Builders of packaging, placing and small assembly machines need a compact AC servo motor that drives screws and belts directly. It must start from a known position after a power cut, without a homing run. It works with an amplifier that they already own.

The maker winds and assembles small motors on its own lines and plans 100,000 a year. Its moulding shop runs standard stock compounds only, and the lines have no places for winding or joining coils by hand.

The motor bolts to existing machines: a 60 mm square flange, a pilot of 50 h7 x 3 mm, and four M5 screws on a 70 mm circle, tightened from the motor's side. The shaft is 14 h6 and ends 30 mm from the mounting face, with a 5 x 5 x 20 mm key and an M4 thread 15 mm deep. The amplifier's cables end in a four-way power plug and a nine-way signal plug, both held by M2 screws. The amplifier supplies 5 V and a 3.6 V battery, and reads position over RS-485.

| Target | Value |
|---|---|
| Output | 400 W at 3000 rpm; 6000 rpm at most |
| Torque | 1.3 N m continuous, 3.8 N m peak |
| Amplifier | 200 to 230 V; 2.7 A rated, 8.1 A peak per phase |
| Shaft load | 245 N across at mid-length, 98 N along |
| Bearing life | 15,000 h at 3000 rpm under both loads |
| Position | absolute, 18 bits a turn; whole turns kept with power off |
| Length behind mounting face | 110 mm at most |
| Height over the shaft's axis | 50 mm at most |
| Mass | 1.5 kg at most |
| Heat | winding below 130 °C at rated load, 40 °C air, mounting plate of 0.8 K/W |
| Protection | IP65, except where the shaft passes |
| Factory cost | €65 at most, position feedback included |

# The design

## What 400 W in a 60 mm square asks for

At 3000 rpm, 1.3 N m gives 408 W. The amplifier's 2.7 A must produce that torque, so the motor needs 0.48 N m per ampere. The same constant gives 3.9 N m at 8.1 A.

The cross load acts 15 mm in front of the mounting face, 20.9 mm ahead of the front bearing's middle. With 64.1 mm between bearings, the front one carries 245 x 85/64.1 = 325 N and the rear one 80 N.

## Layouts weighed

| Choice | Taken | Rejected, and why |
|---|---|---|
| Body | resin moulded round the core | A 3 mm aluminium tube cuts the core from 57.6 to 54 mm and takes 1.8 of the slots' 6.7 mm depth. In steel it adds about 0.25 kg. Either still needs potting. |
| Winding | one coil per tooth, ends 4.4 mm high | Overlapping coils need ends of about 15 mm, which takes 98.5 mm of length to nearly 120. |
| Core | ring that opens on hinges | A closed ring must be wound through 2.2 mm openings. Twelve loose teeth need twelve joints. |
| Position | optical disc | One magnet over a sensor chip gives about 14 to 16 dependable bits. |
| Connections | sockets on one side | Rear sockets take the power leads past the encoder. With fixed cables, one damaged cable scraps a motor. |

The cost aim settles the body: one moulding is housing, potting and socket seat.

## Torque and voltage

Twelve teeth face ten poles. Each phase has four coils of 44 turns, 176 in all. With a 34 mm bore, a 33 mm rotor and a 44.1 mm core:

(3/√2) x 176 x 0.925 x 0.94 T x 0.0335 m x 0.0441 m = 0.48 N m/A.

The 0.94 T is the fundamental field needed in the gap. The 2.8 mm magnets give about 1.1 T before leakage and saturation, so I expect to reach it with nothing to spare.

More turns would help torque but cost speed. At 6000 rpm the back voltage is 0.16 x 628 x √3 = 174 V between lines with hot magnets, and about a tenth more with cold ones, against 200 V available.

The rotor is two halves turned 3° apart. Cogging repeats every 360/60 = 6°, so the halves cancel its main part. Glass tape holds the magnets; at 6000 rpm they load it to about 8 MPa.

## Winding a core that opens

The 44 turns of 0.56 mm wire hold 10.8 mm² of copper in 18 mm² of coil space, a 60% fill. Random winding at 40% would raise copper loss by half.

The yoke is therefore sheared at every slot. Eleven 0.4 mm bridges let it open into a row for layered winding, and one weld closes it. Coil ends wrap round pins that enter a ring-shaped wiring board, so no coil end is joined by hand.

## Getting 47 W into the flange

Copper loss at 125 °C is 3 x 2.7² x 1.91 Ω = 42 W; I allow 5 W for iron. Between core and flange lie 7.2 mm. Resin alone over the core's end has 0.0072/(0.3 x 0.0019) = 13 K/W, which is hopeless. A die-cast ring moulded in there has 0.0072/(96 x 0.00031) = 0.24 K/W, plus the contact at its two ends.

The mounting plate then reaches 40 + 47 x 0.8 = 78 °C. I estimate the winding at 125 °C in bakelite. Highly filled polyester would give about 105 °C and shrink less, but it is a special compound. Bakelite is the stock grade; its 5 K of margin stays open until the coils' heat path to the flange is worked out, or the maker allows polyester.

## Shaft, bearings and the disc's gap

The front bearing is a 6202, the rear a 6000, both sealed and with C3 clearance because their press fits widen the inner rings. A wave washer pushes with 60 N, so the rear bearing takes up to 158 N along the shaft. Its life is about 20,000 h at 3000 rpm (C = 4.55 kN, equivalent load 0.3 kN). The front one exceeds 70,000 h.

The rear bearing is the fixed one, because the code disc reads across a 0.25 mm gap beside it. It stands 0.2 mm out of its seat, and a screwed plate clamps it. The front bearing has 0.9 mm to float rearward.

The shaft is weakest at the 14.5 mm grinding relief under the front bearing's rear edge: 16 MPa in bending, 19 MPa with peak torque. Tripled for the notch, that is 57 MPa against a fatigue limit of about 250, so C45 is ample.

Four M3 tie screws clamp flange, body and bracket. At 1 kN each, friction holds about 16 N m against 3.8. A quarter of that clamping must outlast the bakelite's creep; to be tested.

## Reading 18 bits

One step is 0.31 µm on the 13 mm track radius. An infrared lamp shines through the glass disc onto a detector. The disc is centred on the turning shaft before its adhesive cures; the 0.003 mm left still gives 48 arcseconds of error, so accuracy falls short of resolution. A magnet on the hub lets the battery-fed controller count whole turns. Detector chip, turn sensors and controller aren't in the model yet.

## Pieces and processes

| Pieces | Material | Process and what it asks |
|---|---|---|
| Flange, rear bracket, heat ring | aluminium A380 | die-cast with draft; 0.4 mm left on turned faces |
| Body | bakelite | transfer-moulded; spigot seats bored afterwards |
| Core sheets | M270-35A, 0.35 mm | stamped as closed rings |
| Insulators, sockets, cover | PBT-GF30 V0 | injection-moulded; pins and contacts inserted |
| Encoder housing; lamp holder | PPS-GF40; PBT-GF30 | injection-moulded, gates off the fits |
| Shaft | C45 | turned, keyway milled, seats ground |
| Rotor cores | sintered steel | pressed, with ribs that space the magnets |
| Contacts | brass, phosphor bronze | stamped, gilt |
| Bearing plate, earth link, balance rings | DC01, copper, brass | stamped |
| Disc hub, earth post | 6061-T6, brass C360 | turned |
| Boards | FR4 | etched, drilled |
| Gasket; caps | NBR; TPE | die-cut; moulded |

Bearings, magnets, wire, disc, lamp, screws, key and O-rings are bought.

## Leads, assembly and service

Six 0.6 mm leads join the encoder socket to a plug on its board. They lie in a loop, so the plug goes in with the cover held aside.

The wound core, heat ring, wiring board and power socket are moulded into one body. The rotor stands in the flange, the body is guided over it, then bracket, rear bearing and tie screws follow. The encoder is built up last and covered. Four screws free the cover and three the encoder board. The detector's housing is bonded, so replacing it means setting the encoder again.

## Check against the brief

| Target | Verdict |
|---|---|
| Mounting, shaft, key | met; pilot 49.99 x 3, 5.8 mm holes on 70, shaft 13.995 out to 30, key 5 x 5 x 20, M4 x 15 |
| Plugs, RS-485 | four and nine ways with M2 nuts; plug outlines, pin order and protocol to be asked of the buyer |
| 400 W, 1.3 and 3.8 N m | 1.3 N m not met: 0.48 x 2.7 - 5/314 (iron) = 1.28 N m, so the core must grow by about 1 mm; the rest to be tested, saturation at 8.1 A to be worked out |
| 6000 rpm at 200 V | to be tested; back voltage 174 V hot, about 190 V cold; the winding's own drop to be added |
| Shaft loads | met; 57 of 250 MPa in the shaft, 53 N of about 1 kN on each screw of the bearing plate |
| Bearing life | fatigue met, 20,000 h at the rear against 15,000; grease life to be tested |
| 18 bits, whole turns | to be tested |
| Length | met, 98.5 of 110 mm |
| Height over the axis | met, 42.6 of 50 mm with the power socket's cap on |
| Mass | estimated 1.28 kg; to be weighed |
| Winding temperature | to be tested; 125 °C estimated |
| IP65 | to be tested; O-rings and gasket squeezed 20% |
| Cost | not costed; due before release, at 100,000 a year; served by the moulded body, single core weld, stock compound and cast parts |

The weak spots are continuous torque, 0.02 N m short, and bakelite's heat margin and shrinkage, above all in the 1.2 mm skin over the core, whose shrinkage stress must be worked out first.

design.py (build123d, millimetres) builds the pieces and their assembly, and ends with product, the parts list, where each made piece names the folder of its shop programs. Part 1 of 2:

FILE: design.py
"""AC servo motor: 60 mm frame, 400 W, 3000 rpm, keyed shaft, absolute optical encoder.

Pieces are built with z along the shaft, rising toward the rear, and y toward the sockets.
Stations (names that end in _Z) count from the mounting face.
"""
import math
from functools import cache

from build123d import *


# Frame and mounting face (60 mm servo flange: pilot 50 h7, 4 x M5 on a 70 circle)
FRAME = 60
LENGTH = 98.5
BOLT_CIRCLE, BOLT_HOLE = 70, 5.8
PILOT_D, PILOT_H = 50, 3
FLUTE_R, FLUTE_OPEN, EDGE_R = 5.4, 2, 0.6  # corner flutes round the mounting screws
SCREW_OUT, SCREW_SIDE = 26.7, 16.3  # tie screws on one side of each corner, cover screws on the other
M3_CLEAR = 3.4
LEAD_IN = 0.4

# Front flange
FLANGE_T, FLANGE_R, BODY_Z = 7, 3.5, 9
SHAFT_HOLE = 16.4
CAST_DRAFT, CORE_DRAFT, CAST_FILLET, CAST_STOCK = 1.5, 4, 0.8, 0.4
SPIGOT_D, SPIGOT_H, SPIGOT_PLAY = 40, 2, 0.008  # H7/h6: the two spigots centre the rotor and square it to the mounting face
FLANGE_POCKET_IN, FLANGE_POCKET_OUT, FLANGE_POCKET_H = 20.7, 23.5, 5  # cored out close to the spigot, so that the heat ring bears on metal all round
CLOCK_AT, CLOCK_D, CLOCK_H = (15.6, -26.8), 2.4, 1.4  # a peg on the body clocks the flange

# Bearings (bore, outside, width, inner ring's outside) and preload
FRONT_BEARING, FRONT_BEARING_Z = (15, 35, 11, 21.4), 0.4  # 6202
REAR_BEARING, REAR_BEARING_Z = (10, 26, 8, 15.1), 66  # 6000
SEAT_PLAY, JOURNAL_GRIP = 0.012, 0.006  # housings IT6, journals k5; the bearings have C3 clearance, since these journals widen their inner rings
WAVE_OD, WAVE_ID, WAVE_T, WAVE_HIGH, SHIM_T = 34.6, 29, 0.4, 1.7, 0.2  # the washer is 3 high when free, and pushes with 60 N as fitted
FRONT_SEAT_D, FRONT_SEAT_FLOOR = FRONT_BEARING[1] + SEAT_PLAY, FRONT_BEARING_Z - WAVE_HIGH - SHIM_T

# Stator core: twelve teeth on a hinged yoke, which is opened out for winding
TEETH, POLES, FIRST_TOOTH = 12, 10, 15
SHEET, SHEETS, END_SHEETS, STACK_Z = 0.35, 126, 7, 16.2
STACK = SHEET * SHEETS
BORE = 34
CORE_FLAT, CORE_EAR, CORE_NOTCH, CORE_NOTCH_SIDE, CORE_CORNER = 28.8, 18, 23.8, 13.4, 22.2
TOOTH_W, SHOE_BACK, YOKE_IN, SLOT_GAP, SLOT_R = 4.4, 17.9, 24.6, 2.2, 0.4
HINGE_AT, HINGE_EYE, HINGE_CUT = (28.05, 32.4, 27.5), 0.7, 0.01  # each eye leaves a bridge of 0.4 at the core's edge
EYE_L, EYE_R, EYE_BOW_R = 2.2, 0.3, 3.15
EYE_LEAN, EYE_BOW = (0, -30, -11), (0, 0, 14)  # degrees: an eye lies along the edge, and in the core's notch it curves with it
SEAM, SEAM_NOTCH = 9, 2.2  # the one joint that is cut right through, and the groove for its weld
DIMPLE_AT, DIMPLE_D, DIMPLE_H = 22, 1.2, 0.2
CORE_PIN_OUT, CORE_PIN_D, CORE_PIN_L, PIN_GRIP = 28, 1.2, 12, 0.04

# Insulation and winding
LINER_T, LINER_LIP, LINER_SHORT, FILM_GAP = 0.2, 2.1, 0.3, 0.05
SKIRT_T, SKIRT_H, WALL_GAP, INSULATOR_GAP = 0.8, END_SHEETS * SHEET - 0.1, 0.6, 0.1  # each liner laps the skirts by 2
BED_H, BED_R, INNER_WALL_H, OUTER_WALL_H, OUTER_WALL_R = 0.9, 0.8, 3, 4.4, 26.2
GATE_FLAT = 25.8  # on the back of the front insulators: it keeps the gate's scar off the heat ring
TERMINAL_OUT, TERMINAL_SIDE, TERMINAL_D, TERMINAL_L, TERMINAL_FLOOR, TERMINAL_BOSS, TERMINAL_BOSS_H = 25.6, 3, 0.8, 5.5, 1.2, 2.2, 3.2
BOARD_SEAT, PEG_AT, PEG_D, PEG_H = (1.5, 3, 4.8), 25.4, 1.2, 2.3
WIRE_D, TURNS, WRAPS = 0.56, 44, 2  # layers of 10, 9, 10, 8, 5 and 2; four coils to a phase: 1.35 ohm at 20 C, 0.48 N m an ampere when hot
COIL_IN, COIL_OUT, COIL_CORE = SHOE_BACK + LINER_T, YOKE_IN - LINER_T, TOOTH_W / 2 + LINER_T
COIL_GAP, COIL_END = (0.55, 0.25), (2, 3.5)  # at shoe and yoke: from the coil to the slot's middle, and its build over the tooth's end

# Heat ring: lies on the yoke's end and leads the 47 W of rated load into the flange
HEAT_OD, HEAT_ID, HEAT_NOSE_D, HEAT_HOLE, HEAT_WEB, HEAT_SHOULDER, HEAT_ROOM = 56.6, 52.6, 53.4, 44, 1.3, 2.1, 2.7

# Wiring board and earth post
WIRING_Z, WIRING_T = STACK_Z + STACK + BOARD_SEAT[2], 1.2
WIRING_ID, WIRING_OD, EAR_SIDES, EAR_TOP, EAR_R = 41, 56, (-16, -3, 9.6), 33.4, 1.5
LEAD_PLAY, PEG_PLAY, CONTACT_HOLE = 0.3, 0.2, 1.1
EARTH_AT, EARTH_POST_D, EARTH_NECK, EARTH_TAIL, EARTH_TAIL_L, EARTH_POST_HOLE = (0, 24.4), 3.8, 3, 1.5, 1.5, 4
EARTH_THREAD, EARTH_THREAD_L, EARTH_DRILL, EARTH_DRILL_L = 2.5, 5.6, 2.05, 6.5

# Moulded body with its pad and the power socket
BRACKET_Z = 69
RESIN_DRAFT, RECESS_H, BORE_MOUTH = 0.55, SPIGOT_H + 0.2, 0.4
FLOAT_D, FLOAT_H = 35.9, 3.3  # leaves the front bearing 0.9 to float rearward
SEAL_ID, SEAL_CORD, GROOVE_W, GROOVE_H = 55, 1, 1.35, 0.8  # O-ring 55 x 1
POWER_X, POWER_Z = -8.7, 60
PAD_W, PAD_Z, PAD_TOP, PAD_LIP, PAD_ROOT, PAD_DRAFT = 27.6, 50.3, 34.6, 32.2, 26.5, 2
INSERT_PITCH, INSERT_D, INSERT_L = (20, 11.4), 3, 3
POWER_SHROUD, POWER_SHROUD_H, POWER_FOOT, SHROUD_WALL, SHROUD_FLOOR = (13, 9), 6, (12, 6), 1, 1.2
CONTACT_PITCH, CONTACT_T, BLADE_W, LEG_W, BLADE_TOP = 2.6, 0.6, 1.5, 0.8, 39.6
LEG_HIGH, LEG_LOW, LEG_PROUD = 32, 28.7, 0.8  # staggered for creepage
POWER_CAP, POWER_CAP_H, POWER_CAP_LIFT = (15, 11), 6.8, 0.4
CAP_GRIP = 0.4

# Shaft (14 h6 with a DIN 6885 A 5 x 5 x 20 key and an M4 end thread) and rotor
SHAFT_D, SHAFT_OUT, SHAFT_STEP_Z = 14, 30, -4
KEY_W, KEY_L, KEYWAY_DEEP, KEY_FROM_TIP = 5, 20, 3, 3
KEYWAY_W, KEYWAY_L = KEY_W - 0.03, KEY_L + 0.1  # P9
END_THREAD, END_THREAD_L, END_DRILL, END_DRILL_L = 4, 15, 3.3, 18
COLLAR_D, CORE_SEAT_D, CORE_GRIP, NECK_D = 19.5, 17, 0.04, 13.5
STUB_D, STUB_END_Z, HUB_THREAD, HUB_THREAD_L, HUB_DRILL, HUB_DRILL_L = 8, 80.4, 3, 7, 2.5, 9
ROTOR_D, BAND_T, MAGNET_T, MAGNET_ARC, RIB_H, RIB_W, SKEW = 33, 0.2, 2.8, 30, 0.8, 1.2, 3
MAGNET_L, MAGNET_PLAY = 22.75, 0.45
ROTOR_CORE_D, ROTOR_CORE_L = ROTOR_D - 2 * (BAND_T + MAGNET_T), MAGNET_L + MAGNET_PLAY
BALANCE_D, BALANCE_ID, BALANCE_T = 32, 17.15, 1.5  # a ring at each end shuts the magnets in, and is spot-drilled to balance the rotor

# Rear bracket
COVER_Z = 75
BOSS_D, BOSS_Z, LIP_D, REGISTER_D = 30.2, 64, 22, 44
POCKET_IN, POCKET_OUT, POCKET_SPAN, POCKETS = 21.8, 25.8, 32, 8
BEARING_NIP = 0.2  # the rear bearing stands so far out of its seat, and the plate clamps its outer ring
PLATE_Z = REAR_BEARING_Z + REAR_BEARING[2]
REGISTER_Z = PLATE_Z - BEARING_NIP
PLATE_CIRCLE, PLATE_FIRST, PLATE_T, PLATE_ID, PLATE_OD, PLATE_LOBE, M25_CLEAR = 33, 60, 1.5, 21, 30, 3.2, 2.9
ENCODER_CIRCLE, M2_CLEAR, ENCODER_THREAD_L, ENCODER_DRILL, ENCODER_DRILL_L = 37.6, 2.4, 4, 1.6, 4.8
EARTH_SCREW, LINK_T, LINK_W, LINK_HOLE = (-6.5, 24), 0.5, 4.6, 2.7

# Encoder
HOUSING_H, HOUSING_WALL, HOUSING_HOLE, HOUSING_FLAT, POST_D = 5.8, 1.6, 15, 21.3, 5
HOUSING_D, HOLDER_D = REGISTER_D - 0.3, 44  # the housing is shifted in its play until the detector runs true, then bonded in its register
HOLDER_Z, BOARD_Z, BOARD_T, BOARD_D = REGISTER_Z + HOUSING_H, 89, 1, 41.6
RING_WALL, RING_LIP, DOWEL_D, DOWEL_H, DOWEL_AT = 1.6, 1, 1.6, 1.5, ((0, 19.2), (0, -19.2))
DETECTOR_IN, DETECTOR_OUT, DETECTOR_W, DETECTOR_T, DETECTOR_PEG = 9.4, 19.3, 13, 0.8, (-11.4, 4.9)
CHIP_H, READ_GAP, GAP_SHIM = 1, 0.25, (8, 14, 0.2)  # the shim under the hub is picked to give this gap between detector and chrome
DISC_Z, DISC_D, DISC_ID, DISC_T, DISC_PLAY, TRACK_R = HOLDER_Z + DETECTOR_T + CHIP_H + READ_GAP, 31, 12, 1, 0.3, 13
HUB_Z, HUB_D, HUB_FLANGE_D, HUB_NOSE_D, HUB_FLANGE_Z, HUB_WEB_Z, HUB_PLAY = PLATE_Z + GAP_SHIM[2], 13, 17, 8, 80.4, 81, 0.02
TURN_MAGNET_Z, TURN_MAGNET_D, TURN_MAGNET_H, HUB_SEAT_Z, HUB_CBORE = 84, 12, 3, 83.5, 6
STACKER_R, STACKER_PINS, STACKER_PITCH, STACKER_PIN, STACKER_HOLE = 17.7, 6, 1.27, 0.4, 0.65
STRIP_SIZE, STRIP_GRIP, PIN_TAIL = (2.2, 8, 4.3), 2.8, 0.8
LAMP_D, LAMP_FLANGE, LAMP_CAN, LAMP_LENS, LAMP_PITCH = 4.7, 5.4, 4, (3.8, 0.8), 2.54  # TO-46 can with a collimating lens
LAMP_LIFT, LAMP_HOLE, LAMP_BOSS, LAMP_BOSS_Z = 0.6, 0.9, 6.6, 84.2
SOCKET_AT, SOCKET_SIZE, PLUG_SIZE, LEADS, LEAD_D = (5.5, 14), (8, 4.25, 2.9), (6.4, 5, 1.9), 6, 0.6  # JST SH, 6 ways
LEAD_BEND, LOOP_Y, DROP_Y = 2, -6, 23  # the leads lie in a loop, 60 long, so that they are plugged in with the cover held aside

# Encoder cover with its platform and the encoder socket
COVER_W, COVER_WALL, COVER_DRAFT = 59.6, 2, 0.75
GATE_DIMPLE, GATE_DIMPLE_H, GATE_D = 3.2, 0.4, 1.6
NOTCH_OUT, NOTCH_SIDE, NOTCH_R = 22.2, 12.2, 3
LUG_H, SCREW_POCKET_H, GUARD_H = 4, 4.5, 7
GASKET_GAP, GASKET_T, GASKET_W = 0.8, 1, 3
SIGNAL_X, SIGNAL_Z = 8.7, 86.6
PLATFORM, PLATFORM_R, PLATFORM_TOP = (27.6, 22), 3.5, 32
SIGNAL_FLANGE, SIGNAL_FLANGE_H, SIGNAL_SINK = (20, 18.6), 0.9, 0.6
SIGNAL_SHROUD, SIGNAL_SHROUD_H = (14.6, 14.6), 5
WELL_D, WELL_FLOOR, WELL_WALL, WELL_SPIGOT = 7.4, 24, 1.6, 28.5
PIN_PITCH, PIN_T, PIN_W, PIN_TOP, PIN_END = 1.8, 0.4, 0.6, 37, 26.5
SIGNAL_INSERT, SIGNAL_KEY = (4.6, 4.6), 3
SOCKET_PEG_AT, SOCKET_PEG_D, SOCKET_PEG_H = (-7, 0), 1.8, 1.2
SIGNAL_CAP, SIGNAL_CAP_HEAD, SIGNAL_CAP_H = 16.6, 17.8, 6.4

BASE = (Align.CENTER, Align.CENTER, Align.MIN)


# ---------------------------------------------------------------- outlines

def rounded(corners):
    """A face from (x, y, corner radius) points."""
    with BuildSketch() as sketch:
        Polygon(*[corner[:2] for corner in corners], align=None)
        for radius in sorted({corner[2] for corner in corners} - {0}):
            places = [corner[:2] for corner in corners if corner[2] == radius]
            fillet([v for v in sketch.vertices() if any(math.dist((v.X, v.Y), place) < 1e-5 for place in places)], radius)
    return sketch.sketch if sketch.face().normal_at().Z > 0 else Sketch([-sketch.face()])


def turned(point, angle):
    c, s = math.cos(math.radians(angle)), math.sin(math.radians(angle))
    return (point[0] * c - point[1] * s, point[0] * s + point[1] * c, *point[2:])


def fourfold(corners):
    return [turned(corner, 90 * k) for k in range(4) for corner in corners]


def eightfold(corners):
    return fourfold(corners + [(y, x, r) for x, y, r in corners[::-1] if x != y])


def circle_of(diameter, count, first=0):
    return [turned((diameter / 2, 0), first + 360 * k / count) for k in range(count)]


def lathe_profile(points):
    """A half section from (diameter, z) points, to revolve about z."""
    return Plane.XZ * rounded([(d / 2, z, 0) for d, z in points])


def tapped_hole(z, way, thread, length, drill, depth, mouth=0.0):
    """A blind thread that runs from z along way, with a chamfer of mouth."""
    point = drill / 2 / math.tan(math.radians(70))
    start = [(thread + 2 * mouth, z), (thread, z + way * mouth)] if mouth else [(thread, z)]
    with BuildPart() as hole:
        revolve(lathe_profile([(0, z), *start, (thread, z + way * length), (drill, z + way * length), (drill, z + way * depth), (0, z + way * (depth + point))]), Axis.Z)
    return hole.part


def on_top(y, x=0, z=0):
    """A sketch plane at height y that looks up, toward the sockets."""
    return Plane((x, y, z), x_dir=(1, 0, 0), z_dir=(0, 1, 0))


TIE_SCREWS = fourfold([(SCREW_SIDE, SCREW_OUT)])
COVER_SCREWS = fourfold([(SCREW_OUT, SCREW_SIDE)])
BOLTS = circle_of(BOLT_CIRCLE, 4, 45)
PLATE_SCREWS = circle_of(PLATE_CIRCLE, 3, PLATE_FIRST)
ENCODER_SCREWS = circle_of(ENCODER_CIRCLE, 3)
TOOTH_ANGLES = [FIRST_TOOTH + 360 * k / TEETH for k in range(TEETH)]
SLOT_ANGLES = [360 * k / TEETH for k in range(TEETH)]
DIMPLES = circle_of(2 * DIMPLE_AT, TEETH, FIRST_TOOTH)
TOOTH_TERMINALS = [(TERMINAL_OUT, side * TERMINAL_SIDE) for side in (-1, 1)]  # start, finish
TERMINALS = [turned(place, angle) for angle in TOOTH_ANGLES for place in TOOTH_TERMINALS]
PEGS = circle_of(2 * PEG_AT, TEETH, FIRST_TOOTH)
CORE_PIN_AT = turned((CORE_PIN_OUT, 0), TOOTH_ANGLES[2])
CONTACTS = [(POWER_X + CONTACT_PITCH * (1.5 - k), (LEG_LOW, LEG_HIGH)[k % 2]) for k in range(4)]  # earth, U, V, W
PAD_INSERTS = [(POWER_X + i * INSERT_PITCH[0] / 2, POWER_Z + j * INSERT_PITCH[1] / 2) for i in (-1, 1) for j in (-1, 1)]
SIGNAL_PINS = [(i * PIN_PITCH, j * PIN_PITCH) for i in (-1, 0, 1) for j in (1, 0, -1)]
SIGNAL_INSERTS = [(k * SIGNAL_INSERT[0], k * SIGNAL_INSERT[1]) for k in (-1, 1)]
STACKER_AT = [(-STACKER_R, STACKER_PITCH * ((STACKER_PINS - 1) / 2 - k)) for k in range(STACKER_PINS)]
LAMP_LEADS = [(-TRACK_R, side * LAMP_PITCH / 2) for side in (1, -1)]
DETECTOR_PEGS = [(DETECTOR_PEG[0], side * DETECTOR_PEG[1]) for side in (1, -1)]


@cache
def frame_outline():
    """The square with a flute in each corner."""
    root = BOLTS[0][0] - FLUTE_R / math.sin(math.radians(45 + FLUTE_OPEN)) / math.sqrt(2)
    flat = root - (FRAME / 2 - root) * math.tan(math.radians(FLUTE_OPEN))
    return rounded(eightfold([(FRAME / 2, flat, EDGE_R), (root, root, FLUTE_R)]))


def cover_corners(inset):
    """The cover's cross, moved inward by inset."""
    corner = (BOLT_CIRCLE / 2 - FLUTE_R - inset) * math.sqrt(2) - (NOTCH_OUT - inset)
    return eightfold([(COVER_W / 2 - inset, NOTCH_SIDE - inset, 1), (NOTCH_OUT - inset, NOTCH_SIDE - inset, NOTCH_R + min(inset, 1.5)), (NOTCH_OUT - inset, corner, 2 - inset / 2)])


def sector(inner, outer, angle):
    with BuildSketch() as sketch:
        Circle(outer)
        Circle(inner, mode=Mode.SUBTRACT)
        Polygon((0, 0), turned((2 * outer, 0), -angle / 2), turned((2 * outer, 0), angle / 2), align=None, mode=Mode.INTERSECT)
    return sketch.sketch


def slot_edge(u, gap):
    """How far from a tooth's middle something reaches, at u from the axis, that keeps gap from the slot's middle."""
    half = math.pi / TEETH
    return u * math.tan(half) - gap / math.cos(half)


def both_sides(corners):
    return corners + [(x, -y, r) for x, y, r in corners[::-1] if abs(y) > 1e-6]


# ---------------------------------------------------------------- flange and bracket

def core_pocket(inner, outer, depth):
    """What a die's core leaves hollow between spigot and seal, from z = 0 up."""
    with BuildPart() as pocket:
        with BuildSketch() as mouth:
            add(sector(inner, outer, POCKET_SPAN))
            fillet(mouth.vertices(), 1.3)
        extrude(amount=depth, taper=CORE_DRAFT)
        fillet(pocket.faces().sort_by(Axis.Z)[-1].edges(), CAST_FILLET)
    return pocket.part


def pocket_places(but=None):
    return Locations(*[Rot(0, 0, 360 * (k + 0.5) / POCKETS) for k in range(POCKETS) if k != but])


@cache
def flange_casting(stock=0.0):
    """The die casting, parted at the back of the plate, with stock on the faces that are turned."""
    floor = FRONT_SEAT_FLOOR
    with BuildPart() as casting:
        with BuildSketch(Plane.XY.offset(FLANGE_T)):
            RectangleRounded(FRAME, FRAME, FLANGE_R)
        extrude(amount=-FLANGE_T - stock, taper=CAST_DRAFT)
        extrude(Plane.XY.offset(FLANGE_T) * frame_outline(), amount=BODY_Z - FLANGE_T + stock, taper=CAST_DRAFT)
        with BuildSketch(Plane.XY.offset(FLANGE_T)):
            with Locations(*BOLTS):
                Circle(BOLT_HOLE / 2 - 0.4)
        extrude(amount=-FLANGE_T - stock, taper=CORE_DRAFT, mode=Mode.SUBTRACT)
        pilot = PILOT_D + 2 * stock
        revolve(lathe_profile([(0, -PILOT_H - stock), (pilot, -PILOT_H - stock), (pilot + 0.3, -stock - LEAD_IN), (pilot + 0.3 + 2 * LEAD_IN, -stock), (0, -stock)]), Axis.Z)
        with Locations((0, 0, BODY_Z + stock)):
            Cone(SPIGOT_D / 2 + stock + 0.15, SPIGOT_D / 2 + stock, SPIGOT_H, align=BASE)
        seat = FRONT_BEARING[1] - 2 * stock
        revolve(lathe_profile([(0, -PILOT_H - 1), (SHAFT_HOLE - 2 * stock - 0.5, -PILOT_H - 1), (SHAFT_HOLE - 2 * stock, floor + stock), (seat - 1.2 - 2 * LEAD_IN, floor + stock),
                               (seat - 1.2, floor + stock + LEAD_IN), (seat - 0.1, BODY_Z + SPIGOT_H + 1), (0, BODY_Z + SPIGOT_H + 1)]), Axis.Z, mode=Mode.SUBTRACT)
        with Locations((0, 0, BODY_Z + stock)), pocket_places():
            add(Rot(180, 0, 0) * core_pocket(FLANGE_POCKET_IN, FLANGE_POCKET_OUT, FLANGE_POCKET_H + stock), mode=Mode.SUBTRACT)
        with Locations(Location((*CLOCK_AT, BODY_Z + stock), (180, 0, 0))):
            Cone(CLOCK_D / 2 + 0.25, CLOCK_D / 2 + 0.1, CLOCK_H + 0.4 + stock, align=BASE, mode=Mode.SUBTRACT)
    return casting.part


FLANGE_FRONT = [(SHAFT_HOLE, -PILOT_H), (PILOT_D - 0.01 - 2 * LEAD_IN, -PILOT_H), (PILOT_D - 0.01, LEAD_IN - PILOT_H), (PILOT_D - 0.01, 0)]
FLANGE_BACK = [(SPIGOT_D - SPIGOT_PLAY, BODY_Z), (SPIGOT_D - SPIGOT_PLAY, BODY_Z + SPIGOT_H - LEAD_IN), (SPIGOT_D - SPIGOT_PLAY - 2 * LEAD_IN, BODY_Z + SPIGOT_H)]
FLANGE_BORE = [(FRONT_SEAT_D + 2 * LEAD_IN, BODY_Z + SPIGOT_H), (FRONT_SEAT_D, BODY_Z + SPIGOT_H - LEAD_IN), (FRONT_SEAT_D, FRONT_SEAT_FLOOR), (SHAFT_HOLE, FRONT_SEAT_FLOOR)]


def make_front_flange():
    with BuildPart() as flange:
        add(flange_casting(CAST_STOCK))
        revolve(lathe_profile(FLANGE_FRONT + [(2 * FRAME, 0), (2 * FRAME, BODY_Z)] + FLANGE_BACK + FLANGE_BORE), Axis.Z, mode=Mode.INTERSECT)
        with Locations(*BOLTS):
            Cylinder(BOLT_HOLE / 2, BODY_Z, align=BASE, mode=Mode.SUBTRACT)
        with Locations(*TIE_SCREWS):
            Cylinder(3 / 2, BODY_Z, align=BASE, mode=Mode.SUBTRACT)  # M3
    return flange.part


@cache
def bracket_casting(stock=0.0):
    """The die casting, parted at its front face; z = 0 is that face as turned."""
    thick, boss, lip = COVER_Z - BRACKET_Z, BOSS_Z - BRACKET_Z, REAR_BEARING_Z - BRACKET_Z
    with BuildPart() as casting:
        extrude(Plane.XY.offset(-stock) * frame_outline(), amount=thick + 2 * stock, taper=CAST_DRAFT)
        revolve(lathe_profile([(0, boss), (BOSS_D + stock, boss), (BOSS_D + 2 * stock, -SPIGOT_H - 2 * stock), (BOSS_D + 4 * stock, -SPIGOT_H - stock), (SPIGOT_D + 2 * stock, -SPIGOT_H - stock),
                               (SPIGOT_D + 2 * stock + 0.3, -stock), (0, -stock)]), Axis.Z)
        seat, register, floor = REAR_BEARING[1] - 2 * stock, REGISTER_D - 2 * stock, REGISTER_Z - BRACKET_Z + stock
        revolve(lathe_profile([(0, boss), (LIP_D - 2 * stock - 0.4, boss), (LIP_D - 2 * stock, lip + stock), (seat - 0.9, lip + stock), (seat, floor),
                               (register - 0.2, floor), (register, thick + stock), (0, thick + stock)]), Axis.Z, mode=Mode.SUBTRACT)
        with Locations((0, 0, -stock)), pocket_places(but=2):  # cored out, but for the earth point
            add(core_pocket(POCKET_IN, POCKET_OUT, thick / 2 + stock), mode=Mode.SUBTRACT)
    return casting.part


REAR_SEAT_D = REAR_BEARING[1] + SEAT_PLAY
BRACKET_FRONT = [(SPIGOT_D - SPIGOT_PLAY - 2 * LEAD_IN, -SPIGOT_H), (SPIGOT_D - SPIGOT_PLAY, LEAD_IN - SPIGOT_H), (SPIGOT_D - SPIGOT_PLAY, 0)]
BRACKET_BORE = [(d, z - BRACKET_Z) for d, z in [(REGISTER_D + 0.6, COVER_Z), (REGISTER_D, COVER_Z - 0.3), (REGISTER_D, REGISTER_Z), (REAR_SEAT_D + 2 * LEAD_IN, REGISTER_Z),
                                                (REAR_SEAT_D, REGISTER_Z - LEAD_IN), (REAR_SEAT_D, REAR_BEARING_Z), (LIP_D, REAR_BEARING_Z), (LIP_D, BOSS_Z)]]
BRACKET_HOLES = [(M3_CLEAR, TIE_SCREWS), (EARTH_POST_HOLE, [EARTH_AT]), (3, COVER_SCREWS), (2.5, PLATE_SCREWS + [EARTH_SCREW])]


def make_rear_bracket():
    thick = COVER_Z - BRACKET_Z
    with BuildPart() as bracket:
        add(bracket_casting(CAST_STOCK))
        revolve(lathe_profile([(BOSS_D, BOSS_Z - BRACKET_Z), (BOSS_D, -SPIGOT_H)] + BRACKET_FRONT + [(2 * FRAME, 0), (2 * FRAME, thick)] + BRACKET_BORE), Axis.Z, mode=Mode.INTERSECT)
        for diameter, places in BRACKET_HOLES:
            with Locations(*places):
                Cylinder(diameter / 2, 4 * thick, mode=Mode.SUBTRACT)
        with Locations(*ENCODER_SCREWS):
            add(tapped_hole(REGISTER_Z - BRACKET_Z, -1, 2, ENCODER_THREAD_L, ENCODER_DRILL, ENCODER_DRILL_L), mode=Mode.SUBTRACT)
    return bracket.part


def plate_corners():
    """Three lobes for the screws, and room between them for the encoder's posts."""
    tip, waist = PLATE_CIRCLE / 2 + PLATE_LOBE, PLATE_OD / 2
    lobe = [(*turned((waist, -7), -60), 4), (*turned((waist, 7), -60), 4), (tip, -3.6, 2.5), (tip, 3.6, 2.5)]
    return [turned(corner, PLATE_FIRST + 120 * k) for k in range(3) for corner in lobe]


def make_bearing_plate():
    with BuildPart() as plate:
        with BuildSketch():
            add(rounded(plate_corners()))
            Circle(PLATE_ID / 2, mode=Mode.SUBTRACT)
            with Locations(*PLATE_SCREWS):
                Circle(M25_CLEAR / 2, mode=Mode.SUBTRACT)
        extrude(amount=PLATE_T)
    return plate.part


LINK_EYE = math.dist(EARTH_SCREW, EARTH_AT)
LINK_CORNERS = both_sides([(-LINK_W / 2, LINK_W / 2, 2), (LINK_EYE + LINK_W / 2, LINK_W / 2, 2)])[::-1]
LINK_HOLES = [(0, 0), (LINK_EYE, 0)]


def make_earth_link():
    """A strap from the earth post to the bracket, with a screw in each."""
    with BuildPart() as link:
        with BuildSketch():
            add(rounded(LINK_CORNERS))
            with Locations(*LINK_HOLES):
                Circle(LINK_HOLE / 2, mode=Mode.SUBTRACT)
        extrude(amount=LINK_T)
    return link.part


# ---------------------------------------------------------------- stator

CORE_CORNERS = fourfold([(CORE_FLAT, CORE_EAR, 0.8), (CORE_CORNER, CORE_EAR, 4), (CORE_CORNER + CORE_EAR - CORE_NOTCH, CORE_NOTCH, 1),
                         (CORE_NOTCH_SIDE, CORE_NOTCH, 2.4), (CORE_NOTCH_SIDE, CORE_FLAT, 0.8)])


def slot_wall(relief, gap, radius=SLOT_R):
    """Along the back of a shoe, the tooth's flank and the yoke, set back into the iron by relief; the tooth lies along x."""
    shoe, flank, yoke = SHOE_BACK - relief, TOOTH_W / 2 - relief, YOKE_IN + relief
    return [(shoe, slot_edge(shoe, gap), 0), (shoe, flank, radius), (yoke, flank, radius), (yoke, slot_edge(yoke, gap), 0)]


def slot_corners(relief):
    """The slot about the x axis, from its opening round to its opening. A relieved slot has no shoes."""
    mouth, wall = BORE / 2 - 2, slot_wall(relief, SLOT_GAP / 2)
    side = [(mouth, TOOTH_W / 2 - relief, 0), wall[2]] if relief else [(mouth, slot_edge(mouth, SLOT_GAP / 2), 0), *wall[:3]]
    return both_sides([turned(corner, -180 / TEETH) for corner in side] + [((YOKE_IN + relief) / math.cos(math.pi / TEETH), 0, SLOT_R)])


# Each joint of the yoke is sheared from its slot to an eye: (angle, the eye's distance from the axis, its width)
YOKE_JOINTS = [(angle, CORE_FLAT, SEAM_NOTCH) if k == SEAM else (angle, HINGE_AT[k % 3], HINGE_EYE) for k, angle in enumerate(SLOT_ANGLES)]


def eye_corners(out, lean, bow):
    """A hinge's eye, for a joint along x. It is a slot, so that the bridge bends over its length and doesn't tear."""
    flanks = (EYE_BOW_R - HINGE_EYE / 2, EYE_BOW_R + HINGE_EYE / 2)
    half = [turned((-radius, EYE_L / 2 - EYE_BOW_R * math.radians(bow), EYE_R), -bow) for radius in flanks]
    if bow:
        outer, inner = [(-radius / math.cos(math.radians(bow)), 0, radius) for radius in flanks]
        half = [outer, *half, inner]
    leaning = [turned((EYE_BOW_R + x, y, r), lean) for x, y, r in both_sides(half)]
    return [(out + x, y, r) for x, y, r in leaning]


HINGE_EYES = [[turned(corner, angle) for corner in eye_corners(out, EYE_LEAN[k % 3], EYE_BOW[k % 3])] for k, (angle, out, _) in enumerate(YOKE_JOINTS) if k != SEAM]
SEAM_AT = turned((CORE_FLAT, 0), SLOT_ANGLES[SEAM])


def core_sheet(relief):
    """Stamped as a ring; eleven bridges let the stack open into a straight row of teeth, and close again."""
    with BuildPart() as sheet:
        with BuildSketch():
            add(rounded(CORE_CORNERS))
            Circle(BORE / 2, mode=Mode.SUBTRACT)
            with PolarLocations(0, TEETH):
                add(rounded(slot_corners(relief)), mode=Mode.SUBTRACT)
            add([rounded(eye) for eye in HINGE_EYES], mode=Mode.SUBTRACT)
            with Locations(SEAM_AT):
                Circle(SEAM_NOTCH / 2, mode=Mode.SUBTRACT)
            for angle, out, _ in YOKE_JOINTS:
                with Locations(Location(turned((out, 0), angle), angle)):
                    Rectangle(out - YOKE_IN, HINGE_CUT, align=(Align.MAX, Align.CENTER), mode=Mode.SUBTRACT)
            with Locations(CORE_PIN_AT):
                Circle((CORE_PIN_D - PIN_GRIP) / 2, mode=Mode.SUBTRACT)
        extrude(amount=SHEET)
        with Locations(*[(*place, SHEET) for place in DIMPLES]):  # dimples lock each tooth to the next sheet's
            Cylinder(DIMPLE_D / 2, DIMPLE_H, align=BASE)
        with Locations(*DIMPLES):
            Cylinder(DIMPLE_D / 2, DIMPLE_H, align=BASE, mode=Mode.SUBTRACT)
    return sheet.part


def make_lamination():
    return core_sheet(0)


def make_end_lamination():
    """Its wider slots take the insulators' skirts, so that these cost the winding no room."""
    return core_sheet(SKIRT_T)


COIL_SIDE = [slot_edge(u, gap) for u, gap in zip((COIL_IN, COIL_OUT), COIL_GAP)]
LINER_L = STACK - 2 * LINER_SHORT


def make_slot_liner():
    """Film round one side of a coil. After winding, its long flap is folded over the wire and its lip over the flap."""
    lip, tip = SHOE_BACK + LINER_LIP, COIL_IN + LINER_T
    flap = COIL_SIDE[0] + (COIL_SIDE[1] - COIL_SIDE[0]) * LINER_T / (COIL_OUT - COIL_IN)
    outside = [(lip, slot_edge(lip, FILM_GAP), 0), *slot_wall(0, FILM_GAP), (tip, flap + LINER_T, 0)]
    inside = [(lip, slot_edge(lip, FILM_GAP + LINER_T), 0), *slot_wall(-LINER_T, FILM_GAP + LINER_T, SLOT_R - LINER_T), (tip, flap, 0)]
    with BuildPart() as liner:
        extrude(rounded(outside + inside[::-1]), amount=LINER_L)
    return liner.part


def inner_wall_outline():
    """The shoe's shape, a little wider."""
    with BuildSketch() as sketch:
        add(rounded(both_sides([(u, -slot_edge(u, WALL_GAP), 0) for u in (BORE / 2 - 2, COIL_IN)])))
        Circle(BORE / 2, mode=Mode.SUBTRACT)
    return sketch.sketch


def outer_wall_outline(back):
    with BuildSketch() as sketch:
        add(rounded(both_sides([(u, -slot_edge(u, INSULATOR_GAP), 0) for u in (COIL_OUT, back)])))
        Circle(OUTER_WALL_R, mode=Mode.INTERSECT)
    return sketch.sketch


def skirt_outline():
    """What an end lamination lacks on each side of its tooth."""
    mouth = BORE / 2 - 2
    front = [(mouth, slot_edge(mouth, WALL_GAP), 0), *slot_wall(0, WALL_GAP)[:2], *slot_wall(0, INSULATOR_GAP)[2:]]
    back = [(mouth, TOOTH_W / 2 - SKIRT_T, 0), *slot_wall(SKIRT_T, INSULATOR_GAP)[2:]]
    with BuildSketch() as sketch:
        add(rounded(back + front[::-1]))
        mirror(about=Plane.XZ)
        Circle(BORE / 2, mode=Mode.SUBTRACT)
    return sketch.sketch


def tooth_insulator(back):
    """A bed and two walls for a coil's end, and a skirt that reaches into the slot on each side, behind the liner. The outer wall ends at back."""
    with BuildPart() as insulator:
        with BuildSketch(Plane.YZ.offset(COIL_IN)) as bed:
            Rectangle(2 * COIL_CORE, BED_H, align=(Align.CENTER, Align.MIN))
            fillet(bed.vertices().group_by(Axis.Y)[-1], BED_R)
        extrude(amount=YOKE_IN - COIL_IN)
        extrude(inner_wall_outline(), amount=INNER_WALL_H)
        extrude(outer_wall_outline(back), amount=OUTER_WALL_H, taper=RESIN_DRAFT)
        extrude(skirt_outline(), amount=SKIRT_H, dir=(0, 0, -1))
        with Locations((DIMPLE_AT, 0)):
            Cylinder(DIMPLE_D / 2 + 0.1, DIMPLE_H + 0.05, align=BASE, mode=Mode.SUBTRACT)
    return insulator.part


def make_insulator():
    return tooth_insulator(GATE_FLAT)


def board_seat():
    """What the wiring board lies on, and the peg that enters it before the pins do."""
    with BuildPart() as seat:
        with Locations((PEG_AT - 0.1, 0, OUTER_WALL_H)):
            Box(*BOARD_SEAT[:2], BOARD_SEAT[2] - OUTER_WALL_H, align=BASE)
        with Locations((PEG_AT, 0, BOARD_SEAT[2])):
            Cylinder(PEG_D / 2, PEG_H, align=BASE)
        chamfer(seat.edges().sort_by(Axis.Z)[-1], 0.3)
    return seat.part


def terminal_pins():
    """A coil's two pins, in the insulator's own frame."""
    return [Pos(*place, TERMINAL_FLOOR) * make_pin(TERMINAL_D, TERMINAL_L) for place in TOOTH_TERMINALS]


def make_terminal_insulator():
    """The rear insulator, moulded round its pins: the wire leaves through two notches, and is wrapped round the pin in each."""
    with BuildPart() as insulator:
        add(tooth_insulator(OUTER_WALL_R + 1))
        add(board_seat())
        with Locations(*[(*place, TERMINAL_BOSS_H) for place in TOOTH_TERMINALS]):
            Box(2 * TERMINAL_BOSS, TERMINAL_BOSS + 0.2, OUTER_WALL_H, align=BASE, mode=Mode.SUBTRACT)
        with Locations(*TOOTH_TERMINALS):
            Cone(TERMINAL_BOSS / 2, TERMINAL_BOSS / 2 - 0.04, TERMINAL_BOSS_H, align=BASE)
        add(terminal_pins(), mode=Mode.SUBTRACT)
    return insulator.part


def coil_outside():
    """The winding fills its half of each slot, so that it grows toward the yoke."""
    with BuildPart() as winding:
        for u, side, end in zip((COIL_IN, COIL_OUT), COIL_SIDE, COIL_END):
            with BuildSketch(Plane((u, 0, STACK / 2), x_dir=(0, 1, 0), z_dir=(1, 0, 0))):
                RectangleRounded(2 * side, STACK + 2 * (BED_H + end), BED_R + end)
        loft(ruled=True)
    return winding.part


def make_coil():
    """All twelve are wound the same way round, and the wiring board sets their poles."""
    wrap = STACK + TERMINAL_BOSS_H
    with BuildPart() as coil:
        add(coil_outside())
        with BuildSketch(Plane((COIL_IN, 0, STACK / 2), x_dir=(0, 1, 0), z_dir=(1, 0, 0))):
            RectangleRounded(2 * COIL_CORE, STACK + 2 * BED_H, BED_R)
        extrude(amount=COIL_OUT - COIL_IN, mode=Mode.SUBTRACT)
        for u in (COIL_IN, COIL_OUT):  # the liner's folds
            with Locations(*[Location((u, side * COIL_CORE, 0), (0, 0, 45)) for side in (-1, 1)]):
                Box(LINER_T, LINER_T, STACK, align=BASE, mode=Mode.SUBTRACT)
        with Locations(*[Location((*place, wrap + WRAPS * WIRE_D / 2), (0, -90, 0)) for place in TOOTH_TERMINALS]):  # start and finish
            Cylinder(WIRE_D / 2, TERMINAL_OUT - COIL_OUT + WIRE_D, align=BASE)
        with Locations(*[(*place, wrap) for place in TOOTH_TERMINALS]):
            Cylinder(TERMINAL_D / 2 + WIRE_D, WRAPS * WIRE_D, align=BASE)
            Cylinder(TERMINAL_D / 2, WRAPS * WIRE_D, align=BASE, mode=Mode.SUBTRACT)
    return coil.part


HEAT_L = STACK_Z - BODY_Z


def heat_ring_casting(stock=0.0):
    """Drafted for a die that parts at the core's end. The nose passes inside the O-ring, 1.5 before the coils."""
    spread = 2 * (HEAT_L - HEAT_ROOM) * math.tan(math.radians(CAST_DRAFT))
    with BuildPart() as ring:
        revolve(lathe_profile([(HEAT_HOLE, -stock), (HEAT_NOSE_D - 0.1, -stock), (HEAT_NOSE_D, HEAT_WEB), (HEAT_OD - spread, HEAT_SHOULDER), (HEAT_OD, HEAT_L), (HEAT_OD + 0.1 * stock, HEAT_L + stock),
                               (HEAT_ID + 1.5 * spread + 0.1 * stock, HEAT_L + stock), (HEAT_ID + 1.5 * spread, HEAT_L), (HEAT_ID, HEAT_ROOM), (HEAT_ID - 2 * (HEAT_ROOM - HEAT_WEB), HEAT_WEB), (HEAT_HOLE + 0.3, HEAT_WEB)]), Axis.Z)
    return ring.part


@cache
def make_heat_ring():
    """Centred on the insulators and moulded in; the tie screws press the flange onto its nose.

    At rated load and 40 C, on a plate of 0.8 K/W, the winding reaches about 105 C in filled polyester and 125 C in bakelite.
    """
    with BuildPart() as ring:
        add(heat_ring_casting(CAST_STOCK))
        Cylinder(HEAT_OD, HEAT_L, align=BASE, mode=Mode.INTERSECT)
    return ring.part


def wiring_outline():
    """A ring, with an ear for the power socket and a lower one for the core's earth pin."""
    left, step, right = EAR_SIDES
    with BuildSketch() as sketch:
        Circle(WIRING_OD / 2)
        add(rounded([(left, 0, 0), (right, 0, 0), (right, CORE_FLAT, EAR_R), (step, CORE_FLAT, EAR_R), (step, EAR_TOP, EAR_R), (left, EAR_TOP, EAR_R)]))
        fillet([v for v in sketch.vertices() if abs(math.hypot(v.X, v.Y) - WIRING_OD / 2) < 1e-4 and v.Y > 1], 1)
        Circle(WIRING_ID / 2, mode=Mode.SUBTRACT)
    return sketch.sketch


def make_wiring_board():
    with BuildPart() as board:
        extrude(wiring_outline(), amount=WIRING_T)
        for diameter, places in ((TERMINAL_D + LEAD_PLAY, TERMINALS), (PEG_D + PEG_PLAY, PEGS), (CONTACT_HOLE, CONTACTS), (EARTH_TAIL + LEAD_PLAY, [EARTH_AT]), (CORE_PIN_D + LEAD_PLAY, [CORE_PIN_AT])):
            with Locations(*places):
                Cylinder(diameter / 2, WIRING_T, align=BASE, mode=Mode.SUBTRACT)
    return board.part


EARTH_POST_Z = WIRING_Z + WIRING_T
EARTH_NECK_L, EARTH_POST_L = BRACKET_Z - EARTH_POST_Z, COVER_Z - EARTH_POST_Z
EARTH_POST_FOOT = [(EARTH_TAIL - 0.6, -EARTH_TAIL_L), (EARTH_TAIL, 0.3 - EARTH_TAIL_L), (EARTH_TAIL, 0), (EARTH_NECK, 0), (EARTH_NECK, EARTH_NECK_L)]
EARTH_POST_HEAD = [(EARTH_POST_D, EARTH_NECK_L), (EARTH_POST_D, EARTH_POST_L - 0.3), (EARTH_POST_D - 0.6, EARTH_POST_L)]


def earth_post_outside():
    with BuildPart() as post:
        revolve(lathe_profile([(0, -EARTH_TAIL_L), *EARTH_POST_FOOT, *EARTH_POST_HEAD, (0, EARTH_POST_L)]), Axis.Z)
    return post.part


def make_earth_post():
    """Soldered into the wiring board and moulded in by its knurled neck; its head passes through the bracket and clocks it."""
    with BuildPart() as post:
        add(earth_post_outside())
        add(tapped_hole(EARTH_POST_L, -1, EARTH_THREAD, EARTH_THREAD_L, EARTH_DRILL, EARTH_DRILL_L), mode=Mode.SUBTRACT)
    return post.part


POWER_FOOT_Y = LEG_HIGH + LEG_W / 2


def contact_corners(leg):
    """A flat blade with its solder leg: x runs rearward from the blade's middle, y is the height over the shaft."""
    b, w, end = BLADE_W / 2, LEG_W / 2, WIRING_Z + WIRING_T + LEG_PROUD - POWER_Z
    drop = LEG_HIGH - leg  # a low leg slants back, away from the core
    if drop:
        knee = [(b, LEG_HIGH - 0.2, 0.3), (b + 0.9 * drop, leg + w, 0.3)], [(0.9 * drop, leg - w, 0.3), (-b, LEG_HIGH - w, 0.3)]
    else:
        knee = [(b, leg + w, 0)], [(-b, leg - w, 0.3)]
    return [(-b, BLADE_TOP, 0.6), (b, BLADE_TOP, 0.6), *knee[0], (end, leg + w, 0.3), (end, leg - w, 0.3), *knee[1]][::-1]


def make_power_contact(leg):
    with BuildPart() as contact:
        extrude(rounded(contact_corners(leg)), amount=CONTACT_T)
    return contact.part


def contact_place(x):
    """From the flat contact to the motor's frame."""
    return Plane((x + CONTACT_T / 2, 0, POWER_Z), x_dir=(0, 0, 1), z_dir=(-1, 0, 0)).location


POWER_PLACE = on_top(PAD_TOP, POWER_X, POWER_Z).location


def power_contacts():
    """The four contacts, in the power socket's own frame."""
    return [POWER_PLACE.inverse() * contact_place(x) * make_power_contact(leg) for x, leg in CONTACTS]


def power_socket_outside():
    with BuildPart() as socket:
        with BuildSketch():
            RectangleRounded(*POWER_SHROUD, 1.5)
        extrude(amount=POWER_SHROUD_H, taper=1)
        with BuildSketch():
            RectangleRounded(*POWER_FOOT, 1)
        extrude(amount=POWER_FOOT_Y - PAD_TOP)
    return socket.part


def make_power_socket():
    with BuildPart() as socket:
        add(power_socket_outside())
        width, depth = (size / 2 - SHROUD_WALL - 0.1 for size in POWER_SHROUD)
        keyed = [(-width, -depth, 0.5), (width - 1.5, -depth, 0.5), (width, 1.5 - depth, 0.5), (width, depth, 0.5), (-width, depth, 0.5)]  # the cut corner keys the plug
        extrude(Plane.XY.offset(POWER_SHROUD_H) * rounded(keyed), amount=SHROUD_FLOOR - POWER_SHROUD_H, taper=1, mode=Mode.SUBTRACT)
        add(power_contacts(), mode=Mode.SUBTRACT)
    return socket.part


TERMINAL_Z = STACK_Z + STACK + TERMINAL_FLOOR
CORE_PIN_Z = TERMINAL_Z + TERMINAL_L - CORE_PIN_L


def insert_place(x, z):
    return on_top(PAD_TOP, x, z).location


def slot_opening(gap):
    """The channel between two shoes or skirts, up to the liners; it leads the resin to the front coil ends."""
    return rounded(both_sides([(BORE / 2 - 2, -gap, 0), turned((SHOE_BACK, slot_edge(SHOE_BACK, gap), 0), -180 / TEETH), (SHOE_BACK / math.cos(math.pi / TEETH), 0, 0)]))


@cache
def wound_stator():
    """All that stands in the body's mould; z = 0 is the body's front face."""
    with BuildPart() as walls:
        with BuildSketch(), PolarLocations(0, TEETH, FIRST_TOOTH):
            add(inner_wall_outline())
        extrude(amount=INNER_WALL_H)
        with BuildSketch():
            Circle(OUTER_WALL_R)
            RegularPolygon(COIL_OUT, TEETH, major_radius=False, mode=Mode.SUBTRACT)
        extrude(amount=OUTER_WALL_H)
    with BuildPart() as tooth:
        add(coil_outside())
        add(Pos(0, 0, STACK) * board_seat())
        with Locations(*[(*place, STACK) for place in TOOTH_TERMINALS]):
            Cylinder(TERMINAL_BOSS / 2, BOARD_SEAT[2], align=BASE)
            Cylinder(TERMINAL_D / 2, TERMINAL_FLOOR + TERMINAL_L, align=BASE)
    with BuildPart() as stator:
        with BuildSketch(Plane.XY.offset(STACK_Z)):
            add(rounded(CORE_CORNERS))
            Circle(BORE / 2, mode=Mode.SUBTRACT)
            with PolarLocations(0, TEETH):
                add(slot_opening(WALL_GAP), mode=Mode.SUBTRACT)
        extrude(amount=STACK)
        with BuildSketch(Plane.XY.offset(STACK_Z + END_SHEETS * SHEET)), PolarLocations(0, TEETH):
            add(slot_opening(SLOT_GAP / 2))
        extrude(amount=STACK - 2 * END_SHEETS * SHEET, mode=Mode.SUBTRACT)
        add([Pos(0, 0, STACK_Z + STACK) * walls.part, Pos(0, 0, STACK_Z) * Rot(180, 0, 0) * walls.part])
        add([Pos(0, 0, STACK_Z) * Rot(0, 0, angle) * tooth.part for angle in TOOTH_ANGLES])
        add([Pos(0, 0, BODY_Z) * make_heat_ring(), Pos(0, 0, STACK_Z - OUTER_WALL_H) * make_ring(HEAT_ID - 1, HEAT_ID + 1, OUTER_WALL_H)])
        extrude(Plane.XY.offset(WIRING_Z) * wiring_outline(), amount=WIRING_T)
        add([contact_place(x) * make_power_contact(leg) for x, leg in CONTACTS])
        add(POWER_PLACE * power_socket_outside())
        add([Pos(*EARTH_AT, EARTH_POST_Z) * earth_post_outside(), Pos(*CORE_PIN_AT, CORE_PIN_Z) * make_pin(CORE_PIN_D, CORE_PIN_L)])
        with Locations(*[insert_place(*place) * Pos(0, 0, -INSERT_L) for place in PAD_INSERTS]):
            Cylinder(INSERT_D / 2, INSERT_L, align=BASE)
    return Pos(0, 0, -BODY_Z) * stator.part


BODY_L = BRACKET_Z - BODY_Z

BODY_PARTING = BODY_L / 2
BODY_SEAT = [(SPIGOT_D + 2 * LEAD_IN, 0), (SPIGOT_D, LEAD_IN), (SPIGOT_D, RECESS_H)]


def body_hollows(stock=0.0):
    """The bore, the spigots' seats, the seals' grooves and the tie holes, which widen toward each end."""
    with BuildPart() as hollows:
        end = [(0, 0), *[(d - 2 * stock, z) for d, z in BODY_SEAT], (FLOAT_D + 0.1, RECESS_H), (FLOAT_D, FLOAT_H), (BORE + 2 * BORE_MOUTH, FLOAT_H), (BORE, FLOAT_H + BORE_MOUTH)]
        revolve(lathe_profile(end + [(d, BODY_L - z) for d, z in end[::-1]]), Axis.Z)
        for z in (0, BODY_L - GROOVE_H):
            with BuildSketch(Plane.XY.offset(z)):
                Circle((SEAL_ID + SEAL_CORD + GROOVE_W) / 2)
                Circle((SEAL_ID + SEAL_CORD - GROOVE_W) / 2, mode=Mode.SUBTRACT)
            extrude(amount=GROOVE_H)
        waist = M3_CLEAR / 2 - 0.05
        mouth = waist + BODY_PARTING * math.tan(math.radians(RESIN_DRAFT))
        with Locations(*TIE_SCREWS):
            Cone(mouth, waist, BODY_PARTING, align=BASE)
            with Locations((0, 0, BODY_PARTING)):
                Cone(waist, mouth, BODY_L - BODY_PARTING, align=BASE)
    return hollows.part


@cache
def body_outside():
    left, right, flute = POWER_X + PAD_W / 2, POWER_X - PAD_W / 2, FLUTE_R - BOLTS[0][0]
    lean = (PAD_TOP - FRAME / 2) * math.tan(math.radians(PAD_DRAFT))
    pad = [(left + lean, FRAME / 2, 0), (left, PAD_TOP, 0.4), (right, PAD_TOP, 0.4), (right, PAD_LIP, 4), (flute + 0.6, PAD_ROOT - 0.6, 0), (left + lean, PAD_ROOT - 0.6, 0)]
    with BuildPart() as pad_block:
        extrude(Plane.XY.offset(PAD_Z - BODY_Z - 1) * rounded(pad), amount=BRACKET_Z - PAD_Z + 1)
        split(bisect_by=Plane((0, PAD_TOP, PAD_Z - BODY_Z), z_dir=(0, -math.tan(math.radians(PAD_DRAFT)), 1)))
    with BuildPart() as body:
        extrude(frame_outline(), amount=BODY_L)
        add(pad_block.part)
        with Locations(Location((*CLOCK_AT, 0), (180, 0, 0))):
            Cone(CLOCK_D / 2 + 0.1, CLOCK_D / 2, CLOCK_H, align=BASE)
    return body.part


@cache
def make_stator_body():
    with BuildPart() as body:
        add(body_outside())
        add(body_hollows(), mode=Mode.SUBTRACT)
        add(wound_stator(), mode=Mode.SUBTRACT)
    return body.part


# ---------------------------------------------------------------- rotor

FRONT_JOURNAL, REAR_JOURNAL = FRONT_BEARING[0] + JOURNAL_GRIP, REAR_BEARING[0] + JOURNAL_GRIP
COLLAR_Z, SHAFT_END_D, SEAT_D = FRONT_BEARING_Z + FRONT_BEARING[2], SHAFT_D - 0.005, CORE_SEAT_D + CORE_GRIP
ROTOR_CORE_Z = STACK_Z + STACK / 2 - ROTOR_CORE_L
ROTOR_Z, ROTOR_END_Z = ROTOR_CORE_Z - BALANCE_T, ROTOR_CORE_Z + 2 * ROTOR_CORE_L
KEY_Z = KEY_FROM_TIP + KEY_L / 2 - SHAFT_OUT
# Steps of the shaft, from the collar toward each end: (diameter, station of the step's free end)
SHAFT_FRONT = [(COLLAR_D, COLLAR_Z), (FRONT_JOURNAL, SHAFT_STEP_Z), (SHAFT_END_D, -SHAFT_OUT)]
SHAFT_REAR = [(COLLAR_D, ROTOR_Z), (SEAT_D, ROTOR_END_Z + BALANCE_T + 0.5), (NECK_D, REAR_BEARING_Z), (REAR_JOURNAL, PLATE_Z - 0.3), (STUB_D - HUB_PLAY, STUB_END_Z)]
SHAFT_CHAMFER, RELIEF_W, RELIEF_H = 0.3, 0.8, 0.25
RELIEFS = [(FRONT_JOURNAL, COLLAR_Z - RELIEF_W), (SEAT_D, ROTOR_Z), (REAR_JOURNAL, REAR_BEARING_Z)]  # for the grinding wheel


def stepped(steps, way):
    """(diameter, z) points from the collar to one end, each step's free edge chamfered."""
    points = []
    for (d, z), after in zip(steps, steps[1:] + [(0, None)]):
        points += [(d, z - way * SHAFT_CHAMFER), (d - 2 * SHAFT_CHAMFER, z), (after[0], z)]
    return points


def make_shaft():
    with BuildPart() as shaft:
        revolve(lathe_profile(stepped(SHAFT_FRONT, -1)[::-1] + stepped(SHAFT_REAR, 1)), Axis.Z)
        for d, z in RELIEFS:
            revolve(lathe_profile([(d - 2 * RELIEF_H, z), (d + 0.01, z), (d + 0.01, z + RELIEF_W), (d - 2 * RELIEF_H, z + RELIEF_W)]), Axis.Z, mode=Mode.SUBTRACT)
        add(tapped_hole(-SHAFT_OUT, 1, END_THREAD, END_THREAD_L, END_DRILL, END_DRILL_L, LEAD_IN), mode=Mode.SUBTRACT)
        add(tapped_hole(STUB_END_Z, -1, HUB_THREAD, HUB_THREAD_L, HUB_DRILL, HUB_DRILL_L, LEAD_IN), mode=Mode.SUBTRACT)
        with BuildSketch(on_top(SHAFT_D / 2 - KEYWAY_DEEP, z=KEY_Z)):
            SlotOverall(KEYWAY_L, KEYWAY_W, rotation=90)
        extrude(amount=KEY_W, mode=Mode.SUBTRACT)
    return shaft.part


def rotor_core_outline():
    with BuildSketch() as sketch:
        Circle(ROTOR_CORE_D / 2)
        with PolarLocations(ROTOR_CORE_D / 2, POLES, 180 / POLES):  # ribs space the magnets, and key each core in the press at its skew
            RectangleRounded(2 * RIB_H, RIB_W, 0.3)
    return sketch.sketch


def make_rotor_core():
    with BuildPart() as core:
        extrude(rotor_core_outline(), amount=ROTOR_CORE_L)
        Cylinder(CORE_SEAT_D / 2, ROTOR_CORE_L, align=BASE, mode=Mode.SUBTRACT)
        chamfer(core.edges().filter_by(GeomType.CIRCLE).filter_by(lambda edge: abs(edge.radius - CORE_SEAT_D / 2) < 1e-6), LEAD_IN)
    return core.part


def make_balance_ring():
    with BuildPart() as ring:
        with BuildSketch():
            Circle(BALANCE_D / 2)
            Circle(BALANCE_ID / 2, mode=Mode.SUBTRACT)
        extrude(amount=BALANCE_T)
    return ring.part


def make_magnet():
    with BuildPart() as magnet:
        extrude(sector(ROTOR_CORE_D / 2 + 0.02, ROTOR_CORE_D / 2 + MAGNET_T, MAGNET_ARC), amount=MAGNET_L)
    return magnet.part


def make_ring(inside, outside, height):
    with BuildPart() as ring:
        Cylinder(outside / 2, height, align=BASE)
        Cylinder(inside / 2, height, align=BASE, mode=Mode.SUBTRACT)
    return ring.part


# ---------------------------------------------------------------- encoder

HUB_END_Z = TURN_MAGNET_Z + TURN_MAGNET_H
HUB_DISC_D, HUB_MAGNET_D = DISC_ID - DISC_PLAY, HUB_NOSE_D - 0.05
HUB_FRONT = [(d, z - HUB_Z) for d, z in [(HUB_D - 0.6, HUB_Z), (HUB_D, HUB_Z + 0.3), (HUB_D, HUB_FLANGE_Z), (HUB_FLANGE_D, HUB_FLANGE_Z)]]
HUB_BACK = [(d, z - HUB_Z) for d, z in [(HUB_FLANGE_D, DISC_Z), (HUB_DISC_D, DISC_Z), (HUB_DISC_D, TURN_MAGNET_Z - 0.3), (HUB_DISC_D - 0.6, TURN_MAGNET_Z),
                                        (HUB_MAGNET_D, TURN_MAGNET_Z), (HUB_MAGNET_D, HUB_END_Z - 0.3), (HUB_MAGNET_D - 0.6, HUB_END_Z)]]
HUB_BORE = [(d, z - HUB_Z) for d, z in [(STUB_D + 0.6, HUB_Z), (STUB_D, HUB_Z + 0.3), (STUB_D, HUB_WEB_Z), (M3_CLEAR, HUB_WEB_Z)]]


def make_disc_hub():
    seat, end = HUB_SEAT_Z - HUB_Z, HUB_END_Z - HUB_Z
    with BuildPart() as hub:
        revolve(lathe_profile(HUB_FRONT + HUB_BACK + [(HUB_CBORE, end), (HUB_CBORE, seat), (M3_CLEAR, seat)] + HUB_BORE[::-1]), Axis.Z)
    return hub.part


def posts(diameter):
    """Screw posts, each tied to the wall."""
    with BuildSketch() as sketch:
        with PolarLocations(ENCODER_CIRCLE / 2, 3):
            Circle(diameter / 2)
            Rectangle((REGISTER_D - ENCODER_CIRCLE) / 2 - 0.9, diameter, align=(Align.MIN, Align.CENTER))
    return sketch.sketch


def make_encoder_housing():
    """A table over the bearing plate, in the bracket's register; it carries the detector."""
    under = HOUSING_H - HOUSING_WALL
    with BuildPart() as housing:
        Cylinder(HOUSING_D / 2, 1, align=BASE)
        extrude(housing.faces().sort_by(Axis.Z)[-1], amount=HOUSING_H - 1, taper=1)
        chamfer(housing.edges().sort_by(Axis.Z)[0], 0.3)
        split(bisect_by=Plane((0, HOUSING_FLAT, 0), z_dir=(0, -1, -math.tan(math.radians(1)))))  # clears the earth post's screw, and keeps the gate's scar off the register
        with BuildSketch():
            Circle(HOUSING_D / 2 - HOUSING_WALL)
            add(posts(POST_D), mode=Mode.SUBTRACT)
        extrude(amount=under, taper=1, mode=Mode.SUBTRACT)
        Cylinder(HOUSING_HOLE / 2, HOUSING_H, align=BASE, mode=Mode.SUBTRACT)
        with Locations(*ENCODER_SCREWS):
            Cone(M2_CLEAR / 2 + 0.1, M2_CLEAR / 2, HOUSING_H, align=BASE, mode=Mode.SUBTRACT)
        with BuildSketch(Plane.XY.offset(under)):
            with Locations((-STACKER_R, 0)):
                SlotOverall(STACKER_PITCH * STACKER_PINS + 1.4, 2, rotation=90)
            with Locations(*DOWEL_AT):
                Circle(DOWEL_D / 2 + 0.1)
        extrude(amount=HOUSING_WALL, mode=Mode.SUBTRACT)
        with Locations(*[(*place, HOUSING_H) for place in DETECTOR_PEGS]):
            Cone(DOWEL_D / 2 - 0.1, DOWEL_D / 2 - 0.15, DETECTOR_T + 0.2, align=BASE)
    return housing.part


HOLDER_H = BOARD_Z - HOLDER_Z
LAMP_ARM_Z = BOARD_Z - 2.6
